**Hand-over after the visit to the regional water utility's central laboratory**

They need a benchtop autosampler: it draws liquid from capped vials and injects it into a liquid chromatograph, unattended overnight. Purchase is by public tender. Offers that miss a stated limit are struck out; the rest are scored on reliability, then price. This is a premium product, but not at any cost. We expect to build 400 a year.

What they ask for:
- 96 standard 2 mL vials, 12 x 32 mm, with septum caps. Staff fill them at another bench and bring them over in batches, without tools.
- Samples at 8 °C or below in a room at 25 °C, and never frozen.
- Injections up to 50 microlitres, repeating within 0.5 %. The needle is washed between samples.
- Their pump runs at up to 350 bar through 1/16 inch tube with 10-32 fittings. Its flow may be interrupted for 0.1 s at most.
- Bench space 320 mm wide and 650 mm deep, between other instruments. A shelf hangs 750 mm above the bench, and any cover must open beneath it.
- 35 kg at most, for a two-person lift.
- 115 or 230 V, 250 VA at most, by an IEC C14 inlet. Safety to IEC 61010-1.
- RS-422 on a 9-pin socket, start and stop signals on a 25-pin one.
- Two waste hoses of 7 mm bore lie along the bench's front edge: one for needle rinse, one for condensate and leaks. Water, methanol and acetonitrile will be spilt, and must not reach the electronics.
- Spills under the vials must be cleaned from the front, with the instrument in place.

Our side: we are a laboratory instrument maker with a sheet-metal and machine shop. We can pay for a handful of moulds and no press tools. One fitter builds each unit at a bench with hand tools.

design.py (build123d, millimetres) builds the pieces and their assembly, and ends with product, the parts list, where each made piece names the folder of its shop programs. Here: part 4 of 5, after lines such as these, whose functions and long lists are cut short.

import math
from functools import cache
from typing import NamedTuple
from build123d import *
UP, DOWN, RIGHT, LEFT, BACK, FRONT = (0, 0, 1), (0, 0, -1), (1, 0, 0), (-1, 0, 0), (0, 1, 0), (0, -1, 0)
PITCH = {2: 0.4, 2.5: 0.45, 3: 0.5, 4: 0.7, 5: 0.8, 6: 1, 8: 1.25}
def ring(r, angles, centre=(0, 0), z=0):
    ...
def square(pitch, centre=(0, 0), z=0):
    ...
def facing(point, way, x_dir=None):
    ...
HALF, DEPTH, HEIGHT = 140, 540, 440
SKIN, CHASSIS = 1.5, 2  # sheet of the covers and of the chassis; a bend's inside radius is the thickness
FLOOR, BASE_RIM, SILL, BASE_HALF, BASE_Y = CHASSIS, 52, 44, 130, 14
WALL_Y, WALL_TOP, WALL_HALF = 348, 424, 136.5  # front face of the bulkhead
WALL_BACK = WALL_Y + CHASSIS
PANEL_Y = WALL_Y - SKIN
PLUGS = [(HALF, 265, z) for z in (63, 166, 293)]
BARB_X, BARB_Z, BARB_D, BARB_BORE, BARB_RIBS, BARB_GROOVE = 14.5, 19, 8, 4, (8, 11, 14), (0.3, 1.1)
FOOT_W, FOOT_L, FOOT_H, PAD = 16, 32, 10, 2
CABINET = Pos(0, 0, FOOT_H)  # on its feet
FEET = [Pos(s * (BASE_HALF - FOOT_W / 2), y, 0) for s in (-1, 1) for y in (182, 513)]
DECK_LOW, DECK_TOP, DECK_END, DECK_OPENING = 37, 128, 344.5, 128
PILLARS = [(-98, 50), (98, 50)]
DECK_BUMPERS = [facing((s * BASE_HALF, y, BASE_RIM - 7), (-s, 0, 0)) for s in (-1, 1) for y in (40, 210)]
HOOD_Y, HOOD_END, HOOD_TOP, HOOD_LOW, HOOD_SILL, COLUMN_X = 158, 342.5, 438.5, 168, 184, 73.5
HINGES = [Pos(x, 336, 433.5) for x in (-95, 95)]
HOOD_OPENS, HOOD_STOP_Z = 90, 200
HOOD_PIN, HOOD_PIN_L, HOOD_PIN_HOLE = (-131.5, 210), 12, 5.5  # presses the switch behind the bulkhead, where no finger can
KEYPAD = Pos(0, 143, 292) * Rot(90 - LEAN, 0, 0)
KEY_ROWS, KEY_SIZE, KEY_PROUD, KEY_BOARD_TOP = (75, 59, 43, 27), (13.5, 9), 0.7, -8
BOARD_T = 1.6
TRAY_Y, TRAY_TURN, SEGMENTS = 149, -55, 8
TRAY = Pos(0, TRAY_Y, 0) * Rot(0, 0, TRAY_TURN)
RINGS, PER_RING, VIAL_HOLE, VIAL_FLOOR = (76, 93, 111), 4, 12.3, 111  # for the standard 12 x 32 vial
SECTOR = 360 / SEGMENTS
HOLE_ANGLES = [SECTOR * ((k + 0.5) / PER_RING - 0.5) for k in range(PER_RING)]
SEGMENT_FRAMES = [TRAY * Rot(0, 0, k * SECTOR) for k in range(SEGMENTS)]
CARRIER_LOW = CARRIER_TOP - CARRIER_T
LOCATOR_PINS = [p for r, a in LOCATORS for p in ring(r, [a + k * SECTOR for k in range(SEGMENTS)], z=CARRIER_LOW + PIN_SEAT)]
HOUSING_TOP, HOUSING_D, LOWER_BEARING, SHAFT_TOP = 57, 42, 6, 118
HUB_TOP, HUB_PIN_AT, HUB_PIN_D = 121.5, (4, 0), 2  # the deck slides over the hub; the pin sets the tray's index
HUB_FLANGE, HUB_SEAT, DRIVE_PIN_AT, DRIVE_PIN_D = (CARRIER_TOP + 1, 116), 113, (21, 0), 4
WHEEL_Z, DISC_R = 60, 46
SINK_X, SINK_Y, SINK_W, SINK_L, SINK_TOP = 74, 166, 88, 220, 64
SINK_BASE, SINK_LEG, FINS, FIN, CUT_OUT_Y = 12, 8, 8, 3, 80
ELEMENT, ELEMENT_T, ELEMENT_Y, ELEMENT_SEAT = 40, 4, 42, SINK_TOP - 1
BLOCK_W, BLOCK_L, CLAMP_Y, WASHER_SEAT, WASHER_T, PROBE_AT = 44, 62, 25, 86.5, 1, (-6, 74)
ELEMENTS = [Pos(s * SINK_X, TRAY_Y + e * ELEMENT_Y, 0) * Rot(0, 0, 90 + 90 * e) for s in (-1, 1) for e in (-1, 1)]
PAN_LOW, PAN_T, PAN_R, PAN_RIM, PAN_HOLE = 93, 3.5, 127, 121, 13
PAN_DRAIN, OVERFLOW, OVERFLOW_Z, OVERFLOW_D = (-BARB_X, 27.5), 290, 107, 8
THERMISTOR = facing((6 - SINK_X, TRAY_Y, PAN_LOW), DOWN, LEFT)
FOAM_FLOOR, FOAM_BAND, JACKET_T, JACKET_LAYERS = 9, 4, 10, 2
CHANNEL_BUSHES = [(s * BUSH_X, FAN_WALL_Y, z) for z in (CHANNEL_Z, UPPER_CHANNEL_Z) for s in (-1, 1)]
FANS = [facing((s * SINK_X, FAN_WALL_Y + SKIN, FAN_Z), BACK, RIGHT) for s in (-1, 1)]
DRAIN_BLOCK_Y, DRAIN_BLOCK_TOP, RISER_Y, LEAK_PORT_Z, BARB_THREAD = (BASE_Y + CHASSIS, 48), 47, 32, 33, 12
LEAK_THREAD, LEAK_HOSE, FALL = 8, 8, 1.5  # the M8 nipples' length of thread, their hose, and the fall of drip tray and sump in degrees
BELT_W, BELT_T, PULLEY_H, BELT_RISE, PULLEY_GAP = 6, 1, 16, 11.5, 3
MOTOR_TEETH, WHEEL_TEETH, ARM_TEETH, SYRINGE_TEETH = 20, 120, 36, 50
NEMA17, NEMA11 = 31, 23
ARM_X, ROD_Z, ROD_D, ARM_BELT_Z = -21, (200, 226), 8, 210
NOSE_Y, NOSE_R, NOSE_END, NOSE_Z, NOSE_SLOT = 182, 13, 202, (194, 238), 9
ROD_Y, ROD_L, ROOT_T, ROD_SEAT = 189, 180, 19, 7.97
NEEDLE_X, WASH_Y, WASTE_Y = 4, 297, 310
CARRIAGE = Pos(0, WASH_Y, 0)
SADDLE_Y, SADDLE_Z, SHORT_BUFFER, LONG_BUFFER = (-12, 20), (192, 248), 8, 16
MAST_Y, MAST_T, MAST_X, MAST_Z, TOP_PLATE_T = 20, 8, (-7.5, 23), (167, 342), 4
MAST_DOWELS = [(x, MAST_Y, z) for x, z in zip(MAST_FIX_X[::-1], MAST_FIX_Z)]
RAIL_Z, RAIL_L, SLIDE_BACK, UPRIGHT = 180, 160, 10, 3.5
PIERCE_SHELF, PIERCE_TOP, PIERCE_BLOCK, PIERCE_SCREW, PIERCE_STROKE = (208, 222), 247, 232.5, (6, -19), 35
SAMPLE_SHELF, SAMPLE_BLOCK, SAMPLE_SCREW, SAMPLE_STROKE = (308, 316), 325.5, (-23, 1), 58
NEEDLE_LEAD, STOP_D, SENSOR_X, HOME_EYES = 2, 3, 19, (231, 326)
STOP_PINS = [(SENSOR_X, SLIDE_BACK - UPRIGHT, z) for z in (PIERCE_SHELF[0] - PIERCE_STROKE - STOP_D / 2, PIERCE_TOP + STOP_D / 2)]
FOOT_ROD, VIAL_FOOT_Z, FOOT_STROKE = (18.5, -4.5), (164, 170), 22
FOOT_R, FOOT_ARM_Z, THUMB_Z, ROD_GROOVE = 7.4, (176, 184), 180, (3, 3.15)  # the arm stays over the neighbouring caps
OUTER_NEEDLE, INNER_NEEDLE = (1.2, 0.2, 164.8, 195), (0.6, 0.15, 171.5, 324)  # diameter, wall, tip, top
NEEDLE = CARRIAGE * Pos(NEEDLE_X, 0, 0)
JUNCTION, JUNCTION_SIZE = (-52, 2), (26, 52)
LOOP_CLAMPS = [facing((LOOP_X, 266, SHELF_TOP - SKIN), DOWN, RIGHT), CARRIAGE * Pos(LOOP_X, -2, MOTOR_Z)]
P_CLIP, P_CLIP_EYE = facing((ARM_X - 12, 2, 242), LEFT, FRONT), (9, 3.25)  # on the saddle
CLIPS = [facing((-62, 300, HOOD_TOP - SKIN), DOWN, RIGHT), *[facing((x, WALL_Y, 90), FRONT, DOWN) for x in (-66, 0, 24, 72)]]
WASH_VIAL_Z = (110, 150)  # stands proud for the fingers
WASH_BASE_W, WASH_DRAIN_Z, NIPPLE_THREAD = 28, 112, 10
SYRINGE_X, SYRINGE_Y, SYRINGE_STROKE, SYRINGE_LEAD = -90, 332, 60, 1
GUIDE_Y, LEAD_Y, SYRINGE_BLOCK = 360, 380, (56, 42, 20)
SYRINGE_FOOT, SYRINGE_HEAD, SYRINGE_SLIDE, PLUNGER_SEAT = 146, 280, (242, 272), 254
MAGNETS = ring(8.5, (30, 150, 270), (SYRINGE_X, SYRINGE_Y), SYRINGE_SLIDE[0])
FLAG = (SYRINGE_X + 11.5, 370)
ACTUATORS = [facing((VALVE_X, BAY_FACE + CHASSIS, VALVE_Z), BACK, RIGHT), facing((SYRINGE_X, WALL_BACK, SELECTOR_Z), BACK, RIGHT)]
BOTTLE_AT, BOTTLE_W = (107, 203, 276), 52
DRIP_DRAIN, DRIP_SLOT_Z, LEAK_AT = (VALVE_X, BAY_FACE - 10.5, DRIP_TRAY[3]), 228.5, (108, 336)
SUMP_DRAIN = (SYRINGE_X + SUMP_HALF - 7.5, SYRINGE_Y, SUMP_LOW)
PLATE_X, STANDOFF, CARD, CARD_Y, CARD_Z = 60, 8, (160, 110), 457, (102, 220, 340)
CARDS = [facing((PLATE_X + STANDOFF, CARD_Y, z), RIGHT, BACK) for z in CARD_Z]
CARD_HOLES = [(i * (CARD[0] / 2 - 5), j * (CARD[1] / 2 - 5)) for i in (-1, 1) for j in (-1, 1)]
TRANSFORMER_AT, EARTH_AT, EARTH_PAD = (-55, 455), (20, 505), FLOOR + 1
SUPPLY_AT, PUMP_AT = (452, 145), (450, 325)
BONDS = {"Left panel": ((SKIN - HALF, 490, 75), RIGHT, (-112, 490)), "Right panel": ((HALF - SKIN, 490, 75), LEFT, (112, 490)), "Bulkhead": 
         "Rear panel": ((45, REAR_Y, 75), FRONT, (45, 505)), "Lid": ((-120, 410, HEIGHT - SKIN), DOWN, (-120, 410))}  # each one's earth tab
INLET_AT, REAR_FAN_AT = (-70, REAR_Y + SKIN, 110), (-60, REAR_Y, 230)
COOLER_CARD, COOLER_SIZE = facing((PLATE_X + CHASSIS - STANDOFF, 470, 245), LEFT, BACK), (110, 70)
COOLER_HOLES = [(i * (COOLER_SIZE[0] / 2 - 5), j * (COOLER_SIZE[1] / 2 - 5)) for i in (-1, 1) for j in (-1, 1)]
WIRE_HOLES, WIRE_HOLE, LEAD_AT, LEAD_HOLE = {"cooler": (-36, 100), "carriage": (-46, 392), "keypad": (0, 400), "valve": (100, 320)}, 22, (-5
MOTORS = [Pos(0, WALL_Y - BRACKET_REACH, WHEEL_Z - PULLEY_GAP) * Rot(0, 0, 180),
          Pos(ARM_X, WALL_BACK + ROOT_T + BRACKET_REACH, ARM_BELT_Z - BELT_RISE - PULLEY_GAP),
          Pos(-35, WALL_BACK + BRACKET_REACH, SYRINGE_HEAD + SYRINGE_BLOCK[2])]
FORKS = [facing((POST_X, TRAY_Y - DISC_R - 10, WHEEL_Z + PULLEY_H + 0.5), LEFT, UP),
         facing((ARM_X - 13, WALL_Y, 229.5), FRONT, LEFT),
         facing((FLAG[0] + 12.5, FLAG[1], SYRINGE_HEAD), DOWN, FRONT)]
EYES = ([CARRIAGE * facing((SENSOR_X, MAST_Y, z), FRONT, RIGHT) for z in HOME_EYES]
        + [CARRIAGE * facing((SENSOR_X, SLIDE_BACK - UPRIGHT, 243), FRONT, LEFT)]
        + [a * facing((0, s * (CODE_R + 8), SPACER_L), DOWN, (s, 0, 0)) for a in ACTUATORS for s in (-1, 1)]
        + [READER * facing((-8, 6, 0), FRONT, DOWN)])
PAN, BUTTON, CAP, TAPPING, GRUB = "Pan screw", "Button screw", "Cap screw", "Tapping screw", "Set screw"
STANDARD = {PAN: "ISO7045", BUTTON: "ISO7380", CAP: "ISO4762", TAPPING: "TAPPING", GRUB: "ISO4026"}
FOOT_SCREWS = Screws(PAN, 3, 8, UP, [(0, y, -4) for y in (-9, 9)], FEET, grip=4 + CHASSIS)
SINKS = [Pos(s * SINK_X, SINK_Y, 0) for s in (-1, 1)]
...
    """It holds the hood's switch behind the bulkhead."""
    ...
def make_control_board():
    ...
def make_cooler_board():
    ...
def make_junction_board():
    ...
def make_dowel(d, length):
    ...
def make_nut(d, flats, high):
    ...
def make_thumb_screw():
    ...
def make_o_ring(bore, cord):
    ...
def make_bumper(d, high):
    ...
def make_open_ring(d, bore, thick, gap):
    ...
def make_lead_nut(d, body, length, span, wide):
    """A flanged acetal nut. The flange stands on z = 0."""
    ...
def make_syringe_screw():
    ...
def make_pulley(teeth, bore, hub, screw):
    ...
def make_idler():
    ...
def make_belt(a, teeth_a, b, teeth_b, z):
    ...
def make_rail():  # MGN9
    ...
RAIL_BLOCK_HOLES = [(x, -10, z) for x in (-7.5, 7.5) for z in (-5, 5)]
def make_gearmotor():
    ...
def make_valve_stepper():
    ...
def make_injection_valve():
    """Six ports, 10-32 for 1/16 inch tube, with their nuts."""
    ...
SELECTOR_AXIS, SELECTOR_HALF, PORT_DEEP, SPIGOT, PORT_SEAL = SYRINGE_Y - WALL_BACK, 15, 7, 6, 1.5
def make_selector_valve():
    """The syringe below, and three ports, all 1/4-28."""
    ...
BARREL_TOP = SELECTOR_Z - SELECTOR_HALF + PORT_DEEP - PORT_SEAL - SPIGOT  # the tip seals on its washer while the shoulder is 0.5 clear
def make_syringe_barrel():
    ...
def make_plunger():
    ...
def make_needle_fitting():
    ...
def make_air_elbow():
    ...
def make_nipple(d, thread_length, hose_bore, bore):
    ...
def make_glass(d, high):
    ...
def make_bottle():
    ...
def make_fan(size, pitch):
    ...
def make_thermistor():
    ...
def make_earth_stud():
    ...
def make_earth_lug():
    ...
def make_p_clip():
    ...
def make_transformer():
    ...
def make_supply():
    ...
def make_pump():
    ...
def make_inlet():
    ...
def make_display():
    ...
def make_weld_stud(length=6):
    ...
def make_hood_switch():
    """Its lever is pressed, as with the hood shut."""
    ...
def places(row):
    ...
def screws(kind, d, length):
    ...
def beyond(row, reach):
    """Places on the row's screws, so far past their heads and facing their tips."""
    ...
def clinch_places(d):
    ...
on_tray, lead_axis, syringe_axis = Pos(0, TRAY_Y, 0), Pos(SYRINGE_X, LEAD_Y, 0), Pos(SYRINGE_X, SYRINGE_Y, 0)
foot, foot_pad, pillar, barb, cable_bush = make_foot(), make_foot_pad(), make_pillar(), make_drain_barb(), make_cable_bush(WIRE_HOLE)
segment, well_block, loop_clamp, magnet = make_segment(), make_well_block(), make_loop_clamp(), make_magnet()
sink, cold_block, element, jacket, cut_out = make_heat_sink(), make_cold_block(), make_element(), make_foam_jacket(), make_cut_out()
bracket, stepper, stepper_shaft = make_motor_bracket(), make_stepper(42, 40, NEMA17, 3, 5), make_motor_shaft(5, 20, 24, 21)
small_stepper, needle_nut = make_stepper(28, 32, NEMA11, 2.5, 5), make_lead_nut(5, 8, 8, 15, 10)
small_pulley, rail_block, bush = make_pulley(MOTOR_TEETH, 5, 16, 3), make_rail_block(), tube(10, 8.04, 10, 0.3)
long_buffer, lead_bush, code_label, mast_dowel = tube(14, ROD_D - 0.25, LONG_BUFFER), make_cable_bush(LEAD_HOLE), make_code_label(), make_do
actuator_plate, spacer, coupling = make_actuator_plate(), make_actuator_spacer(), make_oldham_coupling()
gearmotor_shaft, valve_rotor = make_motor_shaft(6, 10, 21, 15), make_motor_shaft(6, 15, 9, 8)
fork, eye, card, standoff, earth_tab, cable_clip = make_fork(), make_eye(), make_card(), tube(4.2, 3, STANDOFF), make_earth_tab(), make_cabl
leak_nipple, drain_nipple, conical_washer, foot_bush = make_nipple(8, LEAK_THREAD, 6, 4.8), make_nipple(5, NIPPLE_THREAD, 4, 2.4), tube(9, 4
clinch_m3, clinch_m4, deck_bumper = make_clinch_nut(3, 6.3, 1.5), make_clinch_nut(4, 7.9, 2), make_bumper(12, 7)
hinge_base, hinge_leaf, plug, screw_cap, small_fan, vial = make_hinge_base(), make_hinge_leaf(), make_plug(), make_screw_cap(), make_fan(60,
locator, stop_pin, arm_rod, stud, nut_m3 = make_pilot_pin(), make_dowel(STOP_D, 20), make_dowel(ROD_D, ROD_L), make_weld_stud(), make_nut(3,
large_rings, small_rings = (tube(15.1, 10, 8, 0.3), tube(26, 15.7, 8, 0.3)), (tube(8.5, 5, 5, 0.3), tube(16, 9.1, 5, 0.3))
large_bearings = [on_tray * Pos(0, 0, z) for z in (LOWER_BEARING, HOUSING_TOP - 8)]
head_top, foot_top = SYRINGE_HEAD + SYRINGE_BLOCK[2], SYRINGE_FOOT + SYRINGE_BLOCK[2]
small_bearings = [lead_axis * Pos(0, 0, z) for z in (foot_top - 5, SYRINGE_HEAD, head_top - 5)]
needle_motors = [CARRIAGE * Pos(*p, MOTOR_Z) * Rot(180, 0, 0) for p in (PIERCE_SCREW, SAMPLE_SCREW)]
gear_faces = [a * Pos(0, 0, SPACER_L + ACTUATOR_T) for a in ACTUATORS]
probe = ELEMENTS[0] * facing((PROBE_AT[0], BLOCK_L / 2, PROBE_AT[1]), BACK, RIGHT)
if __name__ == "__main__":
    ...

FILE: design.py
    nipples = {"pan": facing((*PAN_DRAIN, PAN_LOW), DOWN), "drip tray": facing(DRIP_DRAIN, DOWN), "sump": facing(SUMP_DRAIN, DOWN),
               **{f"from {name}": facing(at, -Vector(way)) for name, (at, way, *_) in zip(("pan", "sump", "drip tray", "wash port"), DRAIN_PORTS[2:])},
               **{name: facing((NEEDLE_X + s * WASH_BASE_W / 2, WASTE_Y, WASH_DRAIN_Z), (s, 0, 0)) for name, s in (("wash port", 1), ("waste", -1))}}
    centre = lambda place: (place.position.X, place.position.Y)
    vial_angles = [3 * SECTOR + a for a in HOLE_ANGLES[:2]]

    assembly = Compound(children=[
        CABINET * make_base(),  # Base-1
        *[CABINET * f * foot for f in FEET],  # Foot
        *[CABINET * f * Pos(0, 0, -FOOT_H) * foot_pad for f in FEET],  # Foot pad
        CABINET * make_bulkhead(),  # Bulkhead-1
        *[CABINET * facing((x, WALL_Y, z), FRONT) * cable_bush for x, z in WIRE_HOLES.values()],  # Cable bush
        *[CABINET * facing(p, FRONT) * lead_bush for p in ((LEAD_AT[0], WALL_Y, LEAD_AT[1]), *CHANNEL_BUSHES)],  # Lead bush
        CABINET * make_left_panel(),  # Left panel-1
        CABINET * make_right_panel(),  # Right panel-1
        CABINET * make_valve_panel(),  # Valve panel-1
        *[CABINET * facing(p, RIGHT) * plug for p in PLUGS],  # Blanking plug
        CABINET * make_valve_bay(),  # Valve bay-1
        CABINET * make_rear_panel(),  # Rear panel-1
        CABINET * make_lid(),  # Lid-1
        CABINET * make_deck(),  # Deck-1
        *[CABINET * f * deck_bumper for f in DECK_BUMPERS],  # Deck bumper
        *[CABINET * f * pillar for f in PILLAR_SCREWS.frames],  # Pillar
        *[CABINET * Pos(x, y, DECK_TOP) * screw_cap for x, y in PILLARS],  # Screw cap
        CABINET * make_hood_shell(),  # Hood shell-1
        CABINET * make_left_brace(),  # Left brace-1
        CABINET * make_right_brace(),  # Right brace-1
        CABINET * facing((8 - HALF, PANEL_Y, HOOD_STOP_Z), BACK) * make_bumper(8, PANEL_Y - HOOD_END),  # Hood stop-1
        CABINET * make_hood_front(),  # Hood front-1
        CABINET * make_window(),  # Window-1
        CABINET * KEYPAD * make_bezel(),  # Bezel-1
        CABINET * KEYPAD * make_overlay(),  # Overlay-1
        CABINET * KEYPAD * make_display_pane(),  # Display pane-1
        CABINET * KEYPAD * make_keymat(),  # Keymat-1
        CABINET * KEYPAD * Pos(0, 0, KEY_BOARD_TOP - BOARD_T) * make_keypad_board(),  # Keypad board-1
        CABINET * KEYPAD * make_display(),  # Display-1
        *[CABINET * h * hinge_base for h in HINGES],  # Hinge base
        *[CABINET * h * hinge_leaf for h in HINGES],  # Hinge leaf
        *[CABINET * h * facing(p, DOWN) * stud for h in HINGES for p in HINGE_STUDS],  # Hinge stud
        CABINET * facing((HOOD_PIN[0], HOOD_END, HOOD_PIN[1]), BACK) * make_weld_stud(HOOD_PIN_L),  # Hood pin-1
        CABINET * make_hood_switch(),  # Hood switch-1
        CABINET * make_switch_block(),  # Switch block-1
        *[CABINET * h * facing((x, y, 1.5), DOWN) * nut_m3 for h in HINGES for x, y, _ in HINGE_STUDS],  # Nut M3
        *[CABINET * f * segment for f in SEGMENT_FRAMES],  # Segment
        *[CABINET * f * well_block for f in SEGMENT_FRAMES],  # Well block
        *[CABINET * f * code_label for f in SEGMENT_FRAMES],  # Code label
        *[CABINET * TRAY * Pos(p) * vial for p in ring(RINGS[2], vial_angles, z=VIAL_FLOOR)],  # Vial
        CABINET * TRAY * make_carrier(),  # Carrier-1
        *[CABINET * TRAY * Pos(p) * locator for p in LOCATOR_PINS],  # Locating pin
        CABINET * TRAY * make_hub(),  # Hub-1
        CABINET * TRAY * Pos(*DRIVE_PIN_AT, CARRIER_LOW + 0.5) * make_dowel(DRIVE_PIN_D, 10),  # Drive pin-1
        CABINET * TRAY * make_shaft(),  # Tray shaft-1
        CABINET * TRAY * Pos(*HUB_PIN_AT, SHAFT_TOP - 5) * make_dowel(HUB_PIN_D, 8),  # Hub pin-1
        CABINET * TRAY * Pos(0, 0, LOWER_BEARING - 1) * make_open_ring(13.6, 9.6, 1, 2),  # Circlip-1
        CABINET * on_tray * make_housing(),  # Bearing housing-1
        *[CABINET * b * large_rings[0] for b in large_bearings],  # Tray bearing inner
        *[CABINET * b * large_rings[1] for b in large_bearings],  # Tray bearing outer
        CABINET * TRAY * Pos(0, 0, WHEEL_Z) * make_pulley(WHEEL_TEETH, 12, 24, 4),  # Tray pulley-1
        CABINET * TRAY * make_home_disc(),  # Home disc-1
        CABINET * make_sensor_post(),  # Sensor post-1
        CABINET * make_belt((0, TRAY_Y), WHEEL_TEETH, centre(MOTORS[0]), MOTOR_TEETH, WHEEL_Z + BELT_RISE),  # Tray belt-1
        *[CABINET * m * bracket for m in MOTORS],  # Motor bracket
        *[CABINET * m * stepper for m in MOTORS],  # Stepper
        *[CABINET * m * stepper_shaft for m in MOTORS],  # Stepper rotor
        *[CABINET * m * Pos(0, 0, PULLEY_GAP) * small_pulley for m in MOTORS[::2]],  # Motor pulley
        CABINET * make_reader_housing(),  # Reader housing-1
        *[CABINET * f * fork for f in FORKS],  # Optical fork
        *[CABINET * f * eye for f in EYES],  # Reflective sensor
        *[CABINET * f * sink for f in SINKS],  # Heat sink
        *[CABINET * f * Pos(0, 0, ELEMENT_SEAT) * element for f in ELEMENTS],  # Peltier element
        *[CABINET * f * cold_block for f in ELEMENTS],  # Cold block
        *[CABINET * p * conical_washer for p in beyond(BLOCK_SCREWS, 0)],  # Conical washer
        *[CABINET * Pos(s * SINK_X, TRAY_Y, SINK_TOP + k * JACKET_T) * Rot(0, 0, 90 - 90 * s) * jacket for k in range(JACKET_LAYERS) for s in (-1, 1)],  # Foam jacket
        CABINET * on_tray * make_cold_pan(),  # Cold pan-1
        CABINET * on_tray * make_foam_floor(),  # Foam floor-1
        CABINET * on_tray * make_foam_band(),  # Foam band-1
        CABINET * probe * cut_out,  # Pan cutout-1
        CABINET * THERMISTOR * make_thermistor(),  # Thermistor-1
        *[CABINET * f * Pos(0, CUT_OUT_Y, SINK_TOP) * cut_out for f in SINKS],  # Thermal cutout
        CABINET * make_exhaust_duct(),  # Exhaust duct-1
        CABINET * make_fan_wall(),  # Fan wall-1
        *[CABINET * f * small_fan for f in FANS],  # Cooler fan
        *[CABINET * facing((s * BARB_X, BASE_Y, BARB_Z), FRONT) * barb for s in (-1, 1)],  # Drain barb
        CABINET * make_drain_block(),  # Drain block-1
        CABINET * nipples["pan"] * make_nipple(8, 5, 6, 4.8),  # Pan nipple-1
        *[CABINET * nipples[name] * leak_nipple for name in ("drip tray", "sump", "from pan", "from sump", "from drip tray")],  # Leak nipple
        *[CABINET * nipples[name] * drain_nipple for name in ("wash port", "from wash port")],  # Drain nipple
        CABINET * nipples["waste"] * make_nipple(5, NIPPLE_THREAD, 2, 1.2),  # Waste nipple-1
        CABINET * make_wash_port(),  # Wash port-1
        CABINET * Pos(NEEDLE_X, WASH_Y, WASH_VIAL_Z[0]) * make_glass(6, WASH_VIAL_Z[1] - WASH_VIAL_Z[0]),  # Wash vial-1
        CABINET * make_sump(),  # Sump-1
        CABINET * make_arm_root(),  # Arm root-1
        *[CABINET * facing((ARM_X, ROD_Y, z), BACK) * arm_rod for z in ROD_Z],  # Arm rod
        CABINET * make_arm_nose(),  # Arm nose-1
        CABINET * Pos(ARM_X, NOSE_Y, NOSE_Z[0] + 0.5) * make_dowel(5, 32),  # Idler pin-1
        CABINET * Pos(ARM_X, NOSE_Y, ARM_BELT_Z) * make_idler(),  # Idler-1
        CABINET * MOTORS[1] * Pos(0, 0, PULLEY_GAP) * make_pulley(ARM_TEETH, 5, 16, 3),  # Arm pulley-1
        CABINET * make_belt((ARM_X, NOSE_Y), ARM_TEETH, centre(MOTORS[1]), ARM_TEETH, ARM_BELT_Z),  # Arm belt-1
        CABINET * facing((ARM_X, NOSE_END, ROD_Z[1]), BACK) * tube(14, ROD_D - 0.25, SHORT_BUFFER),  # Short buffer-1
        *[CABINET * p * long_buffer for p in (facing((ARM_X, WALL_BACK, ROD_Z[1]), FRONT), Pos(SYRINGE_X, GUIDE_Y, foot_top))],  # Long buffer
        CABINET * CARRIAGE * make_saddle(),  # Saddle-1
        *[CABINET * CARRIAGE * facing((ARM_X, y, z), way) * bush for y, way in zip(SADDLE_Y, (BACK, FRONT)) for z in ROD_Z],  # Guide bush
        *[CABINET * facing((SYRINGE_X, GUIDE_Y, z), way) * bush for z, way in ((SYRINGE_SLIDE[0], UP), (SYRINGE_HEAD, DOWN))],  # Guide bush
        CABINET * CARRIAGE * make_belt_clamp(),  # Belt clamp-1
        CABINET * CARRIAGE * make_mast(),  # Mast-1
        *[CABINET * CARRIAGE * facing((x, y - 6, z), BACK) * mast_dowel for x, y, z in MAST_DOWELS],  # Mast dowel
        CABINET * CARRIAGE * make_top_plate(),  # Top plate-1
        CABINET * CARRIAGE * Pos(NEEDLE_X, MAST_Y, RAIL_Z) * make_rail(),  # Rail-1
        *[CABINET * CARRIAGE * Pos(NEEDLE_X, MAST_Y, z) * rail_block for z in (PIERCE_BLOCK, SAMPLE_BLOCK)],  # Rail block
        *[CABINET * CARRIAGE * facing(p, BACK) * stop_pin for p in STOP_PINS],  # Stop pin
        *[CABINET * m * small_stepper for m in needle_motors],  # Needle stepper
        CABINET * needle_motors[0] * Pos(0, 0, -20) * make_dowel(5, 20 + 169),  # Piercing screw-1
        CABINET * needle_motors[1] * Pos(0, 0, -20) * make_dowel(5, 20 + 97),  # Sample screw-1
        *[CABINET * CARRIAGE * Pos(*p, shelf[1]) * needle_nut for p, shelf in ((PIERCE_SCREW, PIERCE_SHELF), (SAMPLE_SCREW, SAMPLE_SHELF))],  # Lead nut
        CABINET * CARRIAGE * make_piercing_slide(),  # Piercing slide-1
        CABINET * CARRIAGE * make_sample_slide(),  # Sample slide-1
        CABINET * NEEDLE * make_needle_body(),  # Needle body-1
        CABINET * NEEDLE * Pos(0, 0, SEAL_Z) * tube(4.8, INNER_NEEDLE[0], SEAL_T),  # Needle septum-1
        CABINET * NEEDLE * Pos(0, 0, RING_Z + SEAL_SQUEEZED / 2) * make_o_ring(2, SEAL_T),  # Needle O-ring-1
        CABINET * NEEDLE * make_needle_gland(),  # Needle gland-1
        CABINET * NEEDLE * make_needle_nut(),  # Needle nut-1
        CABINET * NEEDLE * Pos(0, -5, AIR_PORT_Z) * make_air_elbow(),  # Air elbow-1
        CABINET * NEEDLE * make_piercing_needle(),  # Piercing needle-1
        CABINET * NEEDLE * make_sample_needle(),  # Sample needle-1
        CABINET * NEEDLE * Pos(0, 0, SAMPLE_SHELF[1]) * make_needle_fitting(),  # Needle fitting-1
        CABINET * CARRIAGE * make_vial_foot(),  # Vial foot-1
        CABINET * CARRIAGE * Pos(*FOOT_ROD, 0) * make_foot_rod(),  # Foot rod-1
        *[CABINET * CARRIAGE * facing((*FOOT_ROD, z), way) * foot_bush for z, way in zip(PIERCE_SHELF, (UP, DOWN))],  # Foot bush
        CABINET * NEEDLE * Pos(0, 0, VIAL_FOOT_Z[1]) * make_foot_spring(),  # Foot spring-1

        CABINET * CARRIAGE * facing((FOOT_ROD[0], FOOT_ROD[1] - ROD_GROOVE[0] / 2 - 8, THUMB_Z), FRONT) * make_thumb_screw(),  # Thumb screw-1
        CABINET * CARRIAGE * Pos(*FOOT_ROD, PIERCE_SHELF[1]) * make_open_ring(7, 3.2, 0.6, 2.7),  # Foot clip-1
        CABINET * CARRIAGE * Pos(*JUNCTION, MAST_Z[1] + STANDOFF) * make_junction_board(),  # Junction board-1
        *[CABINET * CARRIAGE * Pos(x, y, MAST_Z[1]) * standoff for x, y, _ in JUNCTION_SCREWS.at],  # Standoff
        CABINET * make_cable_shelf(),  # Cable shelf-1
        *[CABINET * f * loop_clamp for f in LOOP_CLAMPS],  # Loop clamp
        CABINET * CARRIAGE * P_CLIP * make_p_clip(),  # Hose clip-1
        *[CABINET * f * cable_clip for f in CLIPS],  # Cable clip
        CABINET * make_syringe_foot(),  # Syringe foot-1
        CABINET * make_syringe_head(),  # Syringe head-1
        CABINET * make_syringe_slide(),  # Syringe slide-1
        *[CABINET * Pos(p) * magnet for p in MAGNETS],  # Magnet
        CABINET * syringe_axis * make_plunger_holder(),  # Plunger holder-1
        CABINET * make_slot_cover(),  # Slot cover-1
        CABINET * Pos(SYRINGE_X, GUIDE_Y, SYRINGE_FOOT + 2) * make_dowel(ROD_D, 150),  # Syringe rod-1
        CABINET * Pos(*FLAG, SYRINGE_SLIDE[1] - 5) * make_dowel(STOP_D, 12),  # Flag pin-1
        CABINET * lead_axis * make_syringe_screw(),  # Syringe screw-1
        CABINET * lead_axis * Pos(0, 0, SYRINGE_SLIDE[0]) * Rot(180, 0, 0) * make_lead_nut(6, 10, 14, 19, 12),  # Syringe nut-1
        *[CABINET * b * small_rings[0] for b in small_bearings],  # Screw bearing inner
        *[CABINET * b * small_rings[1] for b in small_bearings],  # Screw bearing outer
        CABINET * lead_axis * Pos(0, 0, head_top) * tube(8, 5.05, PULLEY_GAP),  # Spacer ring-1
        CABINET * lead_axis * Pos(0, 0, head_top + PULLEY_GAP) * make_pulley(SYRINGE_TEETH, 5, 16, 3),  # Syringe pulley-1
        CABINET * make_belt((SYRINGE_X, LEAD_Y), SYRINGE_TEETH, centre(MOTORS[2]), MOTOR_TEETH, head_top + PULLEY_GAP + BELT_RISE),  # Syringe belt-1
        CABINET * syringe_axis * make_syringe_barrel(),  # Syringe barrel-1
        CABINET * syringe_axis * make_plunger(),  # Plunger-1
        CABINET * syringe_axis * Pos(0, 0, BARREL_TOP + SPIGOT) * tube(5.2, 0.8, PORT_SEAL),  # Syringe washer-1
        *[CABINET * a * actuator_plate for a in ACTUATORS],  # Actuator plate
        *[CABINET * a * Pos(x, y, 0) * spacer for a in ACTUATORS for x, y, _ in ACTUATOR_SCREWS.at],  # Actuator spacer
        *[CABINET * a * coupling for a in ACTUATORS],  # Valve coupling
        CABINET * ACTUATORS[0] * make_code_disc(),  # Code disc-1
        CABINET * ACTUATORS[1] * make_port_disc(),  # Port disc-1
        CABINET * gear_faces[0] * make_gearmotor(),  # Gearmotor-1
        CABINET * gear_faces[0] * Rot(180, 0, 0) * gearmotor_shaft,  # Gearmotor output-1
        CABINET * gear_faces[1] * make_valve_stepper(),  # Valve stepper-1
        CABINET * gear_faces[1] * Rot(180, 0, 0) * gearmotor_shaft,  # Valve stepper output-1
        CABINET * ACTUATORS[0] * make_injection_valve(),  # Injection valve-1
        CABINET * ACTUATORS[0] * valve_rotor,  # Injection rotor-1
        CABINET * ACTUATORS[1] * make_selector_valve(),  # Syringe valve-1
        CABINET * ACTUATORS[1] * valve_rotor,  # Syringe valve rotor-1
        CABINET * make_drip_tray(),  # Drip tray-1
        CABINET * make_bottle_holder(),  # Bottle holder-1
        CABINET * Pos(BOTTLE_AT) * make_bottle(),  # Wash bottle-1
        CABINET * make_board_plate(),  # Board plate-1
        *[CABINET * c * Pos(x, y, -STANDOFF) * standoff for c in CARDS for x, y in CARD_HOLES],  # Standoff
        *[CABINET * COOLER_CARD * Pos(x, y, -STANDOFF) * standoff for x, y in COOLER_HOLES],  # Standoff
        CABINET * COOLER_CARD * make_cooler_board(),  # Cooler board-1
        CABINET * CARDS[0] * card,  # Power board-1
        CABINET * CARDS[1] * card,  # Driver board-1
        CABINET * CARDS[2] * make_control_board(),  # Control board-1
        CABINET * Pos(*TRANSFORMER_AT, FLOOR) * make_transformer(),  # Transformer-1
        CABINET * Pos(PLATE_X, *SUPPLY_AT) * make_supply(),  # Cooler supply-1
        CABINET * Pos(PLATE_X, *PUMP_AT) * make_pump(),  # Air pump-1
        CABINET * Pos(INLET_AT) * make_inlet(),  # Mains inlet-1
        CABINET * REAR_FAN_SCREWS.frames[0] * make_fan(80, 71.5),  # Rear fan-1
        CABINET * Pos(*EARTH_AT, 0) * make_earth_stud(),  # Earth stud-1
        CABINET * Pos(*EARTH_AT, EARTH_PAD) * tube(8, 4.3, 0.5),  # Toothed washer-1
        CABINET * Pos(*EARTH_AT, EARTH_PAD + 0.5) * make_earth_lug(),  # Earth lug-1
        CABINET * Pos(*EARTH_AT, EARTH_PAD + 1.5) * conical_washer,  # Conical washer-9
        CABINET * Pos(*EARTH_AT, EARTH_PAD + 1.5 + WASHER_T) * make_nut(4, 7, 3.2),  # Nut M4-1
        *[CABINET * facing(at, way) * earth_tab for at, way, _ in BONDS.values()],  # Earth tab
        *[CABINET * Pos(*at, FLOOR) * earth_tab for _, _, at in BONDS.values()],  # Earth tab
        *[CABINET * p * nut_m3 for p in beyond(REAR_FAN_SCREWS, SKIN + 25)],  # Nut M3
        *[CABINET * p * clinch_m3 for p in clinch_places(3)],  # Clinch nut M3
        *[CABINET * p * clinch_m4 for p in clinch_places(4)],  # Clinch nut M4
        *screws(PAN, 2, 6),  # Pan screw M2x6
        *screws(PAN, 2, 8),  # Pan screw M2x8
        *screws(PAN, 2, 10),  # Pan screw M2x10
        *screws(PAN, 2.5, 8),  # Pan screw M2.5x8
        *screws(PAN, 3, 5),  # Pan screw M3x5
        *screws(PAN, 3, 6),  # Pan screw M3x6
        *screws(PAN, 3, 8),  # Pan screw M3x8
        *screws(PAN, 3, 10),  # Pan screw M3x10
        *screws(PAN, 3, 30),  # Pan screw M3x30
        *screws(PAN, 3, 35),  # Pan screw M3x35
        *screws(BUTTON, 4, 6),  # Button screw M4x6
        *screws(BUTTON, 4, 8),  # Button screw M4x8
        *screws(BUTTON, 4, 10),  # Button screw M4x10
        *screws(BUTTON, 4, 12),  # Button screw M4x12
        *screws(BUTTON, 4, 25),  # Button screw M4x25
        *screws(BUTTON, 6, 16),  # Button screw M6x16
        *screws(CAP, 3, 6),  # Cap screw M3x6
        *screws(CAP, 3, 8),  # Cap screw M3x8
        *screws(CAP, 3, 16),  # Cap screw M3x16
        *screws(CAP, 3, 20),  # Cap screw M3x20
        *screws(CAP, 4, 16),  # Cap screw M4x16
        *screws(CAP, 4, 30),  # Cap screw M4x30
        *screws(TAPPING, 2.2, 6.5),  # Tapping screw 2.2x6.5
        *screws(TAPPING, 2.9, 9.5),  # Tapping screw 2.9x9.5
        *screws(TAPPING, 2.9, 13),  # Tapping screw 2.9x13
        *screws(GRUB, 3, 4),  # Set screw M3x4
        *screws(GRUB, 4, 6),  # Set screw M4x6
    ])

    def copies(name, *numbers):
        return [f"{name}-{k}" for k in numbers or [1]]

    def series(name, last, first=1):
        return copies(name, *range(first, last + 1))

    def single(*names):
        return [f"{name}-1" for name in names]

    def named(row, *frames, name=lambda r: r.name):
        """The copies of a row of screws, in all its frames or in those of the given numbers."""
        before = ROWS[:[r is row for r in ROWS].index(True)]
        first, n = sum(len(r.at) * len(r.frames) for r in before if name(r) == name(row)) + 1, len(row.at)
        return [f"{name(row)}-{first + f * n + k}" for f in frames or range(len(row.frames)) for k in range(n)]

    def nuts(row, *frames):
        return named(row, *frames, name=lambda r: r.grip and f"Clinch nut M{r.d}")

    def head_side(row, *frames):
        return places(row)[frames[0] * len(row.at) if frames else 0].z_axis.direction

    def lifted(point):
        return list((CABINET * Pos(Vector(point))).position)

    def put(names, way=None, travel=40, **more):
        return {"put": [names] if isinstance(names, str) else names, **({"from": [round(v, 6) for v in way], "travel": travel} if way else {}), **more}

    def drive(row, *frames):
        return put(named(row, *frames), tuple(head_side(row, *frames)), row.length + 4)

    def group(name, *steps):
        return {"group": name, "steps": list(steps)}

    def thread(d, start, way, length, male=False, pitch=None):
        return {"male": male, "d": d, "pitch": pitch or PITCH[d], "from": list(start), "to": list(Vector(start) + Vector(way) * length)}

    def made(folder, material, finish, **more):
        return {"folder": folder, "material": material, "finish": finish, **more}

    def unit(name, finish, material, grams, *threads, **more):
        return {"bought": name, "finish": finish, "material": material, "grams": grams, **({"threads": list(threads)} if threads else {}), **more}

    STEEL, ZINC, ALU, STAINLESS, BRASS, POM = "steel DC01", "galvanised steel DX51D", "aluminium 6061-T6", "stainless steel 303", "brass C360", "acetal (POM)"
    LIGHT, DARK, MOULDED, BLACK, ANODISED = "#cfcac4 paint", "#55565a paint", "#cfcac4 plastic", "black plastic", "#202022 anodised aluminium"
    STEPPER = "stepper motor NEMA 17, 1.8 deg, 0.4 N m, 24 V 1.2 A"
    NEEDLE_DRIVE = "stepper motor NEMA 11 with lead screw 5 x 2 and flange nut, 0.06 N m, 24 V 0.67 A"
    SYRINGE_SCREW = "lead screw 6 x 1 with machined ends and preloaded nut"
    GEARMOTOR = "DC gear motor 37 mm 24 V 1.5 A, 30:1, 1.2 N m, 150 rpm"
    VALVE_STEPPER = "geared stepper motor NEMA 14, 1.8 deg, 0.14 N m, 24 V 0.8 A, with 37 mm spur gearbox 10:1, 1 N m"
    VALVE, SELECTOR = "six-port injection valve, 400 bar, 10-32 ports, stops at 60 deg", "syringe distribution valve, three ports 1/4-28"
    SYRINGE, HINGE, RAIL = "syringe 250 microlitre, 60 mm stroke, 1/4-28", "torque hinge 3.2 N m with stop at 90 deg", "miniature linear guide MGN9, 160 long, two blocks"
    ORIGIN = (0, 0, 0)
    hub_thread = lambda d, bore, hub: thread(d, (bore / 2, 0, 3.5), RIGHT, (hub - bore) / 2)

    pieces = {
        "Base": made("base", STEEL, DARK),
        "Foot": made("foot", ALU, DARK),
        "Foot pad": made("foot_pad", "rubber EPDM", "black rubber"),
        "Bulkhead": made("bulkhead", STEEL, "#2c2d30 paint"),
        "Left panel": made("left_panel", STEEL, LIGHT),
        "Right panel": made("right_panel", STEEL, LIGHT),
        "Valve panel": made("valve_panel", STEEL, LIGHT),
        "Valve bay": made("valve_bay", STEEL, LIGHT),
        "Rear panel": made("rear_panel", STEEL, DARK),
        "Lid": made("lid", STEEL, LIGHT),
        "Hood shell": made("hood_shell", STEEL, LIGHT),
        "Left brace": made("left_brace", STEEL, LIGHT),
        "Right brace": made("right_brace", STEEL, LIGHT),
        "Deck": made("deck", "ABS", MOULDED),
        "Hood front": made("hood_front", "ABS", MOULDED),
        "Bezel": made("bezel", "ABS", MOULDED),
        "Window": made("window", "acrylic", "#3c4044 clear smoked acrylic"),
        "Overlay": made("overlay", "PET", "#b4b0a2 plastic"),
        "Display pane": made("display_pane", "PET", "clear"),
        "Keymat": made("keymat", "silicone", "#d8d5cc plastic"),
        "Keypad board": made("keypad_board", "FR4", "green"),
        "Pillar": made("pillar", ALU, "aluminium"),
        "Segment": made("segment", "PP", BLACK),
        "Well block": made("well_block", ALU, ANODISED),
        "Carrier": made("carrier", ALU, ANODISED),
        "Hub": made("hub", ALU, ANODISED),
        "Tray shaft": made("tray_shaft", STAINLESS, "stainless steel"),
        "Bearing housing": made("bearing_housing", ALU, "aluminium"),
        "Home disc": made("home_disc", ZINC, "zinc steel"),
        "Sensor post": made("sensor_post", ZINC, "zinc steel"),
        "Motor bracket": made("motor_bracket", ZINC, "zinc steel"),
        "Reader housing": made("reader_housing", POM, BLACK),
        "Heat sink": made("heat_sink", "aluminium 6063-T6", "aluminium"),
        "Cold block": made("cold_block", ALU, "aluminium"),
        "Cold pan": made("cold_pan", "aluminium A356", "#26272a paint"),
        "Foam floor": made("foam_floor", "foam", "black foam"),
        "Foam band": made("foam_band", "foam", "black foam"),
        "Foam jacket": made("foam_jacket", "foam", "black foam"),
        "Fan wall": made("fan_wall", ZINC, "zinc steel"),
        "Exhaust duct": made("exhaust_duct", ZINC, "zinc steel"),
        "Drain barb": made("drain_barb", POM, BLACK, threads=[thread(BARB_D, ORIGIN, DOWN, BARB_THREAD, True)]),
        "Drain block": made("drain_block", POM, BLACK, threads=[thread(d, at, way, length) for at, way, d, length, _ in DRAIN_PORTS]),
        "Wash port": made("wash_port", "PP", "#d9d9d2 plastic"),
        "Drip tray": made("drip_tray", "PP", BLACK),
        "Sump": made("sump", "PP", "#d9d9d2 plastic"),
        "Bottle holder": made("bottle_holder", "stainless steel 304", "stainless steel"),
        "Arm root": made("arm_root", ALU, ANODISED),
        "Arm nose": made("arm_nose", ALU, ANODISED),
        "Saddle": made("saddle", ALU, ANODISED),
        "Belt clamp": made("belt_clamp", ZINC, "zinc steel"),
        "Mast": made("mast", ALU, ANODISED),
        "Top plate": made("top_plate", ALU, ANODISED),
        "Cable shelf": made("cable_shelf", ZINC, "zinc steel"),
        "Loop clamp": made("loop_clamp", POM, BLACK),
        "Piercing slide": made("piercing_slide", ALU, ANODISED),
        "Sample slide": made("sample_slide", ALU, ANODISED),
        "Needle body": made("needle_body", BRASS, "nickel", threads=[thread(6, (0, 0, RING_Z + 4), UP, 9, True), thread(6, (0, 0, BODY_TOP), DOWN, 8)]),
        "Needle gland": made("needle_gland", BRASS, "nickel", threads=[thread(6, (0, 0, SEAL_Z + 3.5), UP, 7.5, True)]),
        "Needle nut": made("needle_nut", STAINLESS, "stainless steel", threads=[thread(6, (0, 0, PIERCE_SHELF[0]), DOWN, 8.5)]),
        "Piercing needle": made("piercing_needle", "stainless steel 316", "stainless steel"),
        "Sample needle": made("sample_needle", "stainless steel 316", "stainless steel"),
        "Vial foot": made("vial_foot", POM, BLACK),
        "Foot rod": made("foot_rod", STAINLESS, "stainless steel"),
        "Foot spring": made("foot_spring", "stainless steel 304", "stainless steel"),
        "Junction board": made("junction_board", "FR4", "green"),
        "Syringe foot": made("syringe_foot", ALU, ANODISED),
        "Syringe head": made("syringe_head", ALU, ANODISED),
        "Syringe slide": made("syringe_slide", ALU, ANODISED),
        "Plunger holder": made("plunger_holder", "stainless steel 430", "stainless steel"),
        "Slot cover": made("slot_cover", STEEL, "black paint"),
        "Actuator plate": made("actuator_plate", ALU, "aluminium"),
        "Actuator spacer": made("actuator_spacer", ALU, "aluminium"),
        "Code disc": made("code_disc", ALU, "aluminium"),
        "Port disc": made("port_disc", ALU, "aluminium"),
        "Board plate": made("board_plate", ZINC, "zinc steel"),
        "Switch block": made("switch_block", ALU, "aluminium"),
        "Power board": made("power_board", "FR4", "green"),
        "Driver board": made("driver_board", "FR4", "green"),
        "Control board": made("control_board", "FR4", "green"),
        "Cooler board": made("cooler_board", "FR4", "green"),
        "Cable bush": unit("open snap-in cable bush (grommet) for a 22 mm hole", BLACK, "PA6", 0.7, flexible=True),
        "Lead bush": unit("open snap-in cable bush (grommet) for a 13 mm hole", BLACK, "PA6", 0.3, flexible=True),
        "Blanking plug": unit("snap-in blanking plug for a 40 mm hole", "#2a2a2a plastic", "PA6", 3, flexible=True),
        "Screw cap": unit("barbed push-in screw cap 6.5", "#dcd8d0 plastic", "TPE", 0.1),
        "Cable clip": unit("self-adhesive cable clip", "white plastic", "PA6", 0.5),
        "Hose clip": unit("P-clip 4.2 for a screw M3", "white plastic", "PA6", 0.4),
        "Deck bumper": {"bought": "FOOT 12x7"},
        "Hood stop": {"bought": "FOOT 8x4"},
        "Display": unit("LCD module 4 x 40 characters with backlight, 5 V 1 W", "#7b8f2c plastic", "glass", 110),
        "Hinge base": unit(HINGE, "zinc steel", "zinc", 90, *[thread(3, (x, 12, z), FRONT, 10) for x, _, z in HINGE_SCREWS.at]),
        "Hinge leaf": unit(HINGE, "zinc steel", "zinc", 24),
        "Hinge stud": unit("weld stud M3 x 6", LIGHT, "mild steel S235", 0.4, thread(3, (0, 0, 1.2), UP, 4.8, True)),
        "Hood pin": unit("unthreaded weld stud 3 x 12", LIGHT, "mild steel S235", 0.7),
        "Hood switch": unit("sealed subminiature snap-action switch with lever and leads, 30 V 0.1 A", BLACK, "PBT-GF30", 2),
        "Vial": unit("sample vial 2 mL, 12 x 32, with pre-slit cap", "clear", "glass", 4),
        "Locating pin": unit("self-clinching pointed pilot pin 4 x 8, flush head, for a 4.5 mm hole", "stainless steel", STAINLESS, 0.7),
        "Code label": unit("heat-seal code label 24 x 4.5, black PP foil with bars that reflect infrared", BLACK, "PP", 0.01),  # tells the reader the segment's type and place
        "Hub pin": {"bought": "ISO2338 2x8"},
        "Drive pin": {"bought": "ISO2338 4x10", "finish": "stainless steel", "material": STAINLESS},
        "Circlip": unit("retaining ring DIN 471 10 x 1", "blackened steel", "spring steel", 0.4, flexible=True),
        "Tray bearing inner": {"bought": "BEARING 6000"},
        "Tray bearing outer": {"bought": "BEARING 6000"},
        "Tray pulley": unit("timing pulley GT2 120 teeth, bore 12", "aluminium", ALU, 110, hub_thread(4, 12, 24), *[thread(3, (x, y, PULLEY_H), DOWN, 7) for x, y, _ in DISC_SCREWS.at]),
        "Motor pulley": unit("timing pulley GT2 20 teeth, bore 5", "aluminium", ALU, 6, hub_thread(3, 5, 16)),
        "Arm pulley": unit("timing pulley GT2 36 teeth, bore 5", "aluminium", ALU, 12, hub_thread(3, 5, 16)),
        "Syringe pulley": unit("timing pulley GT2 50 teeth, bore 5", "aluminium", ALU, 22, hub_thread(3, 5, 16)),
        "Idler": unit("idler pulley GT2 36 teeth with bearing, bore 5", BLACK, POM, 6),
        "Tray belt": unit("timing belt GT2 490 x 6", "black rubber", "rubber CR", 5),
        "Arm belt": unit("timing belt GT2 500 x 6", "#8c8a84 rubber", "TPU", 5),
        "Syringe belt": unit("timing belt GT2 182 x 6", "black rubber", "rubber CR", 2),
        "Stepper": unit(STEPPER, "blackened steel", "steel", 278, *[thread(3, p, DOWN, 5) for p in square(NEMA17)]),
        "Stepper rotor": unit(STEPPER, "steel", "steel", 7),
        "Optical fork": unit("slotted optical switch with leads, 5 V 20 mA", BLACK, "PC", 2),
        "Reflective sensor": unit("reflective optical sensor with leads, 5 V 20 mA", BLACK, "PC", 1),
        "Peltier element": unit("sealed thermoelectric module 40 x 40, 71 couples, 1 ohm, run at 6 V 6 A", "white ceramic", "ceramic", 23),
        "Conical washer": unit("conical spring washer DIN 6796 M4", "stainless steel", "stainless steel 304", 0.4),
        "Thermistor": unit("NTC thermistor 10 k in a ring lug M3, with leads", "tin", "copper", 1),
        "Thermal cutout": unit("thermal cut-out 70 C 8 A", BLACK, "PBT-GF30", 3),
        "Pan cutout": unit("sealed thermal cut-out 55 C 8 A", BLACK, "PBT-GF30", 3),
        "Cooler fan": unit("fan 60 x 25, 24 V 2 W", BLACK, "PBT-GF30", 60),
        "Rear fan": unit("fan 80 x 25, 24 V 2 W", BLACK, "PBT-GF30", 85),
        "Pan nipple": unit("hose nipple M8 x 5 with gasket, for 6 mm bore", "stainless steel", STAINLESS, 4, thread(8, ORIGIN, DOWN, 5, True)),  # ends under the pan's floor
        "Leak nipple": unit("hose nipple M8 x 8 with gasket, for 6 mm bore", "stainless steel", STAINLESS, 5, thread(8, ORIGIN, DOWN, LEAK_THREAD, True)),
        "Drain nipple": unit("hose nipple M5 x 10 with gasket, for 4 mm bore", "stainless steel", STAINLESS, 2.5, thread(5, ORIGIN, DOWN, NIPPLE_THREAD, True)),
        "Waste nipple": unit("hose nipple M5 x 10 with gasket, for 2 mm bore", "stainless steel", STAINLESS, 2.5, thread(5, ORIGIN, DOWN, NIPPLE_THREAD, True)),
        "Wash vial": unit("glass insert vial 6 x 40", "clear", "glass", 1),
        "Arm rod": unit("ground shaft 8 h6 x 180, hardened", "steel", "hardened shaft steel", 71),
        "Syringe rod": unit("ground shaft 8 h6 x 150, hardened", "steel", "hardened shaft steel", 59),
        "Idler pin": {"bought": "ISO2338 5x32"},
        "Stop pin": unit("hardened dowel pin ISO 8734 3 x 20", "steel", "hardened shaft steel", 1.1),
        "Flag pin": {"bought": "ISO2338 3x12"},
        "Mast dowel": {"bought": "ISO2338 3x12"},
        "Short buffer": unit("rubber buffer ring 8 x 14 x 8", "black rubber", "rubber NBR", 1),
        "Long buffer": unit("rubber buffer ring 8 x 14 x 16", "black rubber", "rubber NBR", 2),
        "Guide bush": unit("polymer plain bush 8 x 10 x 10", "#d8d2a8 plastic", POM, 0.4),
        "Foot bush": unit("polymer plain bush 4 x 5.5 x 6", "#d8d2a8 plastic", POM, 0.1),
        "Foot clip": {"bought": "DIN6799 3.2"},
        "Thumb screw": unit("knurled thumb screw M3 x 8, head 8", "stainless steel", STAINLESS, 2.3, thread(3, ORIGIN, DOWN, 8, True)),
        "Rail": unit(RAIL, "steel", "bearing steel 100Cr6", 61),
        "Rail block": unit(RAIL, "steel", "bearing steel 100Cr6", 16, *[thread(3, p, BACK, 3) for p in RAIL_BLOCK_HOLES]),
        "Needle stepper": unit(NEEDLE_DRIVE, "blackened steel", "steel", 105, *[thread(2.5, p, DOWN, 5) for p in square(NEMA11)]),
        "Piercing screw": unit(NEEDLE_DRIVE, "stainless steel", STAINLESS, 29),
        "Sample screw": unit(NEEDLE_DRIVE, "stainless steel", STAINLESS, 18),
        "Lead nut": unit(NEEDLE_DRIVE, BLACK, POM, 1),
        "Air elbow": unit("barbed elbow M3 for 2 mm tube", "nickel", "brass C360", 1.5, thread(3, ORIGIN, BACK, 3, True)),
        "Needle septum": unit("pre-pierced PTFE-faced septum 4.8 x 1.5", "white rubber", "silicone", 0.03),
        "Needle O-ring": {"bought": "ORING 2x1.5"},
        "Needle fitting": unit("finger-tight union M5 from 0.6 mm capillary to 1/16 inch tube", "#b9a583 plastic", "PEEK", 0.6, thread(5, ORIGIN, DOWN, 6, True)),
        "Standoff": {"bought": "STANDOFF M3x8"},
        "Syringe screw": unit(SYRINGE_SCREW, "stainless steel", STAINLESS, 31),
        "Syringe nut": unit(SYRINGE_SCREW, BLACK, POM, 2),
        "Screw bearing inner": {"bought": "BEARING 625"},
        "Screw bearing outer": {"bought": "BEARING 625"},
        "Spacer ring": unit("spacer ring 5 x 8 x 3", "steel", "steel", 0.7),
        "Syringe barrel": unit(SYRINGE, "clear", "glass", 14, thread(6.35, (0, 0, BARREL_TOP), UP, SPIGOT, True, 0.907)),
        "Plunger": unit(SYRINGE, "stainless steel", "stainless steel 316", 6, thread(3, (0, 0, PLUNGER_SEAT), UP, 6)),
        "Magnet": {"bought": "MAGNET 6x3"},  # N42, 8 N each on the holder
        "Syringe washer": unit("PTFE sealing washer 5.2 x 0.8 x 1.5 for a flat-bottom 1/4-28 port", "white plastic", "PTFE", 0.07),
        "Gearmotor": unit(GEARMOTOR, "zinc steel", "steel", 273, *[thread(3, (x, y, 0), UP, 6) for x, y, _ in GEARMOTOR_SCREWS.at]),
        "Gearmotor output": unit(GEARMOTOR, "steel", "steel", 7),
        "Valve stepper": unit(VALVE_STEPPER, "zinc steel", "steel", 283, *[thread(3, (x, y, 0), UP, 6) for x, y, _ in GEARMOTOR_SCREWS.at]),
        "Valve stepper output": unit(VALVE_STEPPER, "steel", "steel", 7),
        "Valve coupling": unit("Oldham coupling 15 x 16, bores 6, 1.6 N m rated, 3.2 N m peak, 0.8 mm offset", "aluminium", ALU, 6,
                               *[thread(3, (3.01, 0, row.at[0][2]), RIGHT, 4.5) for row in (VALVE_HUB_SCREWS, MOTOR_HUB_SCREWS)]),
        "Injection valve": unit(VALVE, "stainless steel", "stainless steel 316", 245),
        "Injection rotor": unit(VALVE, "stainless steel", "stainless steel 316", 5),
        "Syringe valve": unit(SELECTOR, "white plastic", "PTFE", 45, thread(6.35, (0, SELECTOR_HALF, SELECTOR_AXIS), FRONT, PORT_DEEP, pitch=0.907)),
        "Syringe valve rotor": unit(SELECTOR, "stainless steel", "stainless steel 316", 5),
        "Wash bottle": unit("square glass bottle 250 mL with cap", "clear", "glass", 190),
        "Transformer": unit("toroidal transformer 2 x 115 V to 18 V, 225 VA, potted centre, with thermal fuse", "#3a3a3a plastic", "copper", 2100, thread(6, ORIGIN, UP, 18)),
        "Cooler supply": unit("enclosed power supply 100 to 240 V to 24 V 200 W, with power factor correction", "aluminium", "aluminium", 600, *[thread(3, (0, y - SUPPLY_AT[0], 0), LEFT, 5) for _, y, _ in SUPPLY_SCREWS.at]),
        "Air pump": unit("diaphragm air pump 24 V 3 W, 0.5 bar, on rubber mounts", BLACK, "PA6", 70, *[thread(3, (0, y - PUMP_AT[0], 0), LEFT, 5) for _, y, _ in PUMP_SCREWS.at]),
        "Mains inlet": unit("power entry module IEC C14 250 V 6 A with switch, two fuses, filter and voltage selector", BLACK, "PA6 V0", 130),
        "Earth stud": unit("earthing weld stud M4 x 12 with contact flange 10", "tin", "mild steel S235", 1.8, thread(4, (0, 0, EARTH_PAD), UP, 12, True)),  # capped while the base is coated, so its flange stays bare
        "Earth lug": unit("ring terminal M4", "tin", "copper", 1),
        "Earth tab": unit("weld tab 6.3 x 0.8 with push-on terminal", "tin", "mild steel S235", 1.5),
        "Toothed washer": unit("toothed lock washer DIN 6798 M4", "zinc steel", "spring steel", 0.14),
        "Nut M3": {"bought": "ISO4032 M3"},
        "Nut M4": {"bought": "ISO4032 M4"},
        "Clinch nut M3": {"bought": "CLINCH M3"},
        "Clinch nut M4": {"bought": "CLINCH M4"},
        **{row.name: {"bought": f"{STANDARD[row.kind]} {row.name.split()[-1]}", "finish": "stainless steel", "material": "stainless steel 304"} for row in ROWS},  # A2, for solvents and condensate
    }

    valve_drives = [single("Gearmotor", "Gearmotor output", "Code disc"), single("Valve stepper", "Valve stepper output", "Port disc")]

    def coupled(k):
        return [f"Valve coupling-{k + 1}", *valve_drives[k][1:]] + [named(row, k)[0] for row in (VALVE_HUB_SCREWS, MOTOR_HUB_SCREWS, CODE_SCREWS)]

    bodies = {
        "frame": ["Base-1"],
        "carousel": [*series("Segment", SEGMENTS), *series("Well block", SEGMENTS), *series("Code label", SEGMENTS), *series("Vial", 2), *series("Locating pin", len(LOCATOR_PINS)), *series("Tray bearing inner", 2),
                     *single("Carrier", "Hub", "Hub pin", "Drive pin", "Tray shaft", "Circlip", "Tray pulley", "Home disc"), *named(WHEEL_SCREW), *named(HUB_SCREW), *named(DISC_SCREWS), *named(SEGMENT_SCREWS)],
        "carousel rotor": ["Stepper rotor-1", "Motor pulley-1", *named(PULLEY_SCREWS, 0)],
        "arm rotor": ["Stepper rotor-2", "Arm pulley-1", *named(PULLEY_SCREWS, 1)],
        "idler": ["Idler-1"],
        "carriage": [*single("Saddle", "Belt clamp", "Mast", "Top plate", "Rail", "Junction board", "Hose clip"), "Loop clamp-2", *series("Guide bush", 4), *series("Mast dowel", 2), *series("Stop pin", 2), *series("Needle stepper", 2), *series("Standoff", 2),
                     *series("Reflective sensor", 2), *named(EYE_SCREWS, 0, 1), *[n for row in (CLAMP_SCREWS, MAST_SCREWS, RAIL_SCREWS, TOP_SCREWS, SMALL_MOTOR_SCREWS, JUNCTION_SCREWS, PLATE_CLAMP_SCREWS, P_CLIP_SCREW) for n in named(row)]],
        "piercing slide": [*single("Piercing slide", "Rail block", "Lead nut", "Needle body", "Needle septum", "Needle O-ring", "Needle gland", "Needle nut", "Air elbow", "Piercing needle", "Foot spring"),
                           *series("Foot bush", 2), "Reflective sensor-3", *named(EYE_SCREWS, 2), *named(SLIDE_SCREWS[0]), *named(NUT_SCREWS[0])],
        "piercing rotor": ["Piercing screw-1"],
        "sample slide": [*single("Sample slide", "Sample needle", "Needle fitting"), "Rail block-2", "Lead nut-2", *named(SLIDE_SCREWS[1]), *named(NUT_SCREWS[1])],
        "sample rotor": ["Sample screw-1"],
        "vial foot": single("Vial foot", "Foot rod", "Foot clip", "Thumb screw"),
        "syringe slide": [*single("Syringe slide", "Syringe nut", "Flag pin", "Plunger", "Plunger holder"), *series("Magnet", 3), *copies("Guide bush", 5, 6), *named(LEAD_NUT_SCREWS), *named(PLUNGER_SCREW)],
        "syringe screw": [*single("Syringe screw", "Spacer ring", "Syringe pulley"), *series("Screw bearing inner", 3), *named(PULLEY_SCREWS, 3)],
        "syringe rotor": ["Stepper rotor-3", "Motor pulley-2", *named(PULLEY_SCREWS, 2)],
        "injection rotor": ["Injection rotor-1", *coupled(0)],
        "selector rotor": ["Syringe valve rotor-1", *coupled(1)],
        "hood": [*single("Hood shell", "Left brace", "Right brace", "Hood front", "Window", "Bezel", "Overlay", "Display pane", "Keymat", "Keypad board", "Display", "Hood pin"), *series("Hinge leaf", 2), *series("Hinge stud", 4), *series("Nut M3", 4),
                 "Cable clip-1", *named(BEZEL_SCREWS), *named(LEFT_BRACE_SCREWS), *named(RIGHT_BRACE_SCREWS), *named(KEY_BOARD_SCREWS), *named(DISPLAY_SCREWS)],
    }

    def each(names, other, how):
        return [[name, other, how] for name in names]

    # The clinch nuts of each sheet: a row of screws, and which of its frames
    clinched = {
        "Base-1": [[FOOT_SCREWS], [SILL_SCREWS]], "Bulkhead-1": [[LEFT_SCREWS], [PLATE_SCREWS], [SELECTOR_SCREWS], [SHELF_SCREWS], [WALL_SCREWS]],
        "Valve bay-1": [[BAY_SCREWS], [VALVE_PANEL_SCREWS], [HOLDER_SCREWS], [DRIP_SCREWS], [VALVE_SCREWS]], "Valve panel-1": [[RIGHT_SCREWS]],
        "Left panel-1": [[REAR_SCREWS[0]]], "Right panel-1": [[REAR_SCREWS[1]]], "Lid-1": [[LID_SCREWS]], "Rear panel-1": [[INLET_SCREWS]],
        "Sensor post-1": [[POST_SCREWS], [POST_FORK_SCREW]], "Board plate-1": [[PLATE_FOOT_SCREWS]], "Cable shelf-1": [[SHELF_CLAMP_SCREWS]],
        "Motor bracket-1": [[BRACKET_SCREWS, 0]], "Motor bracket-2": [[ROOT_BOLTS]], "Motor bracket-3": [[BRACKET_SCREWS, 1]],
    }
    tabs = {**{f"{name}-1": ([f"Earth tab-{k}"], way) for k, (name, (_, way, _)) in enumerate(BONDS.items(), 1)}, "Base-1": (["Earth stud-1", *series("Earth tab", 2 * len(BONDS), len(BONDS) + 1)], UP)}

    jackets = series("Foam jacket", 2 * JACKET_LAYERS)
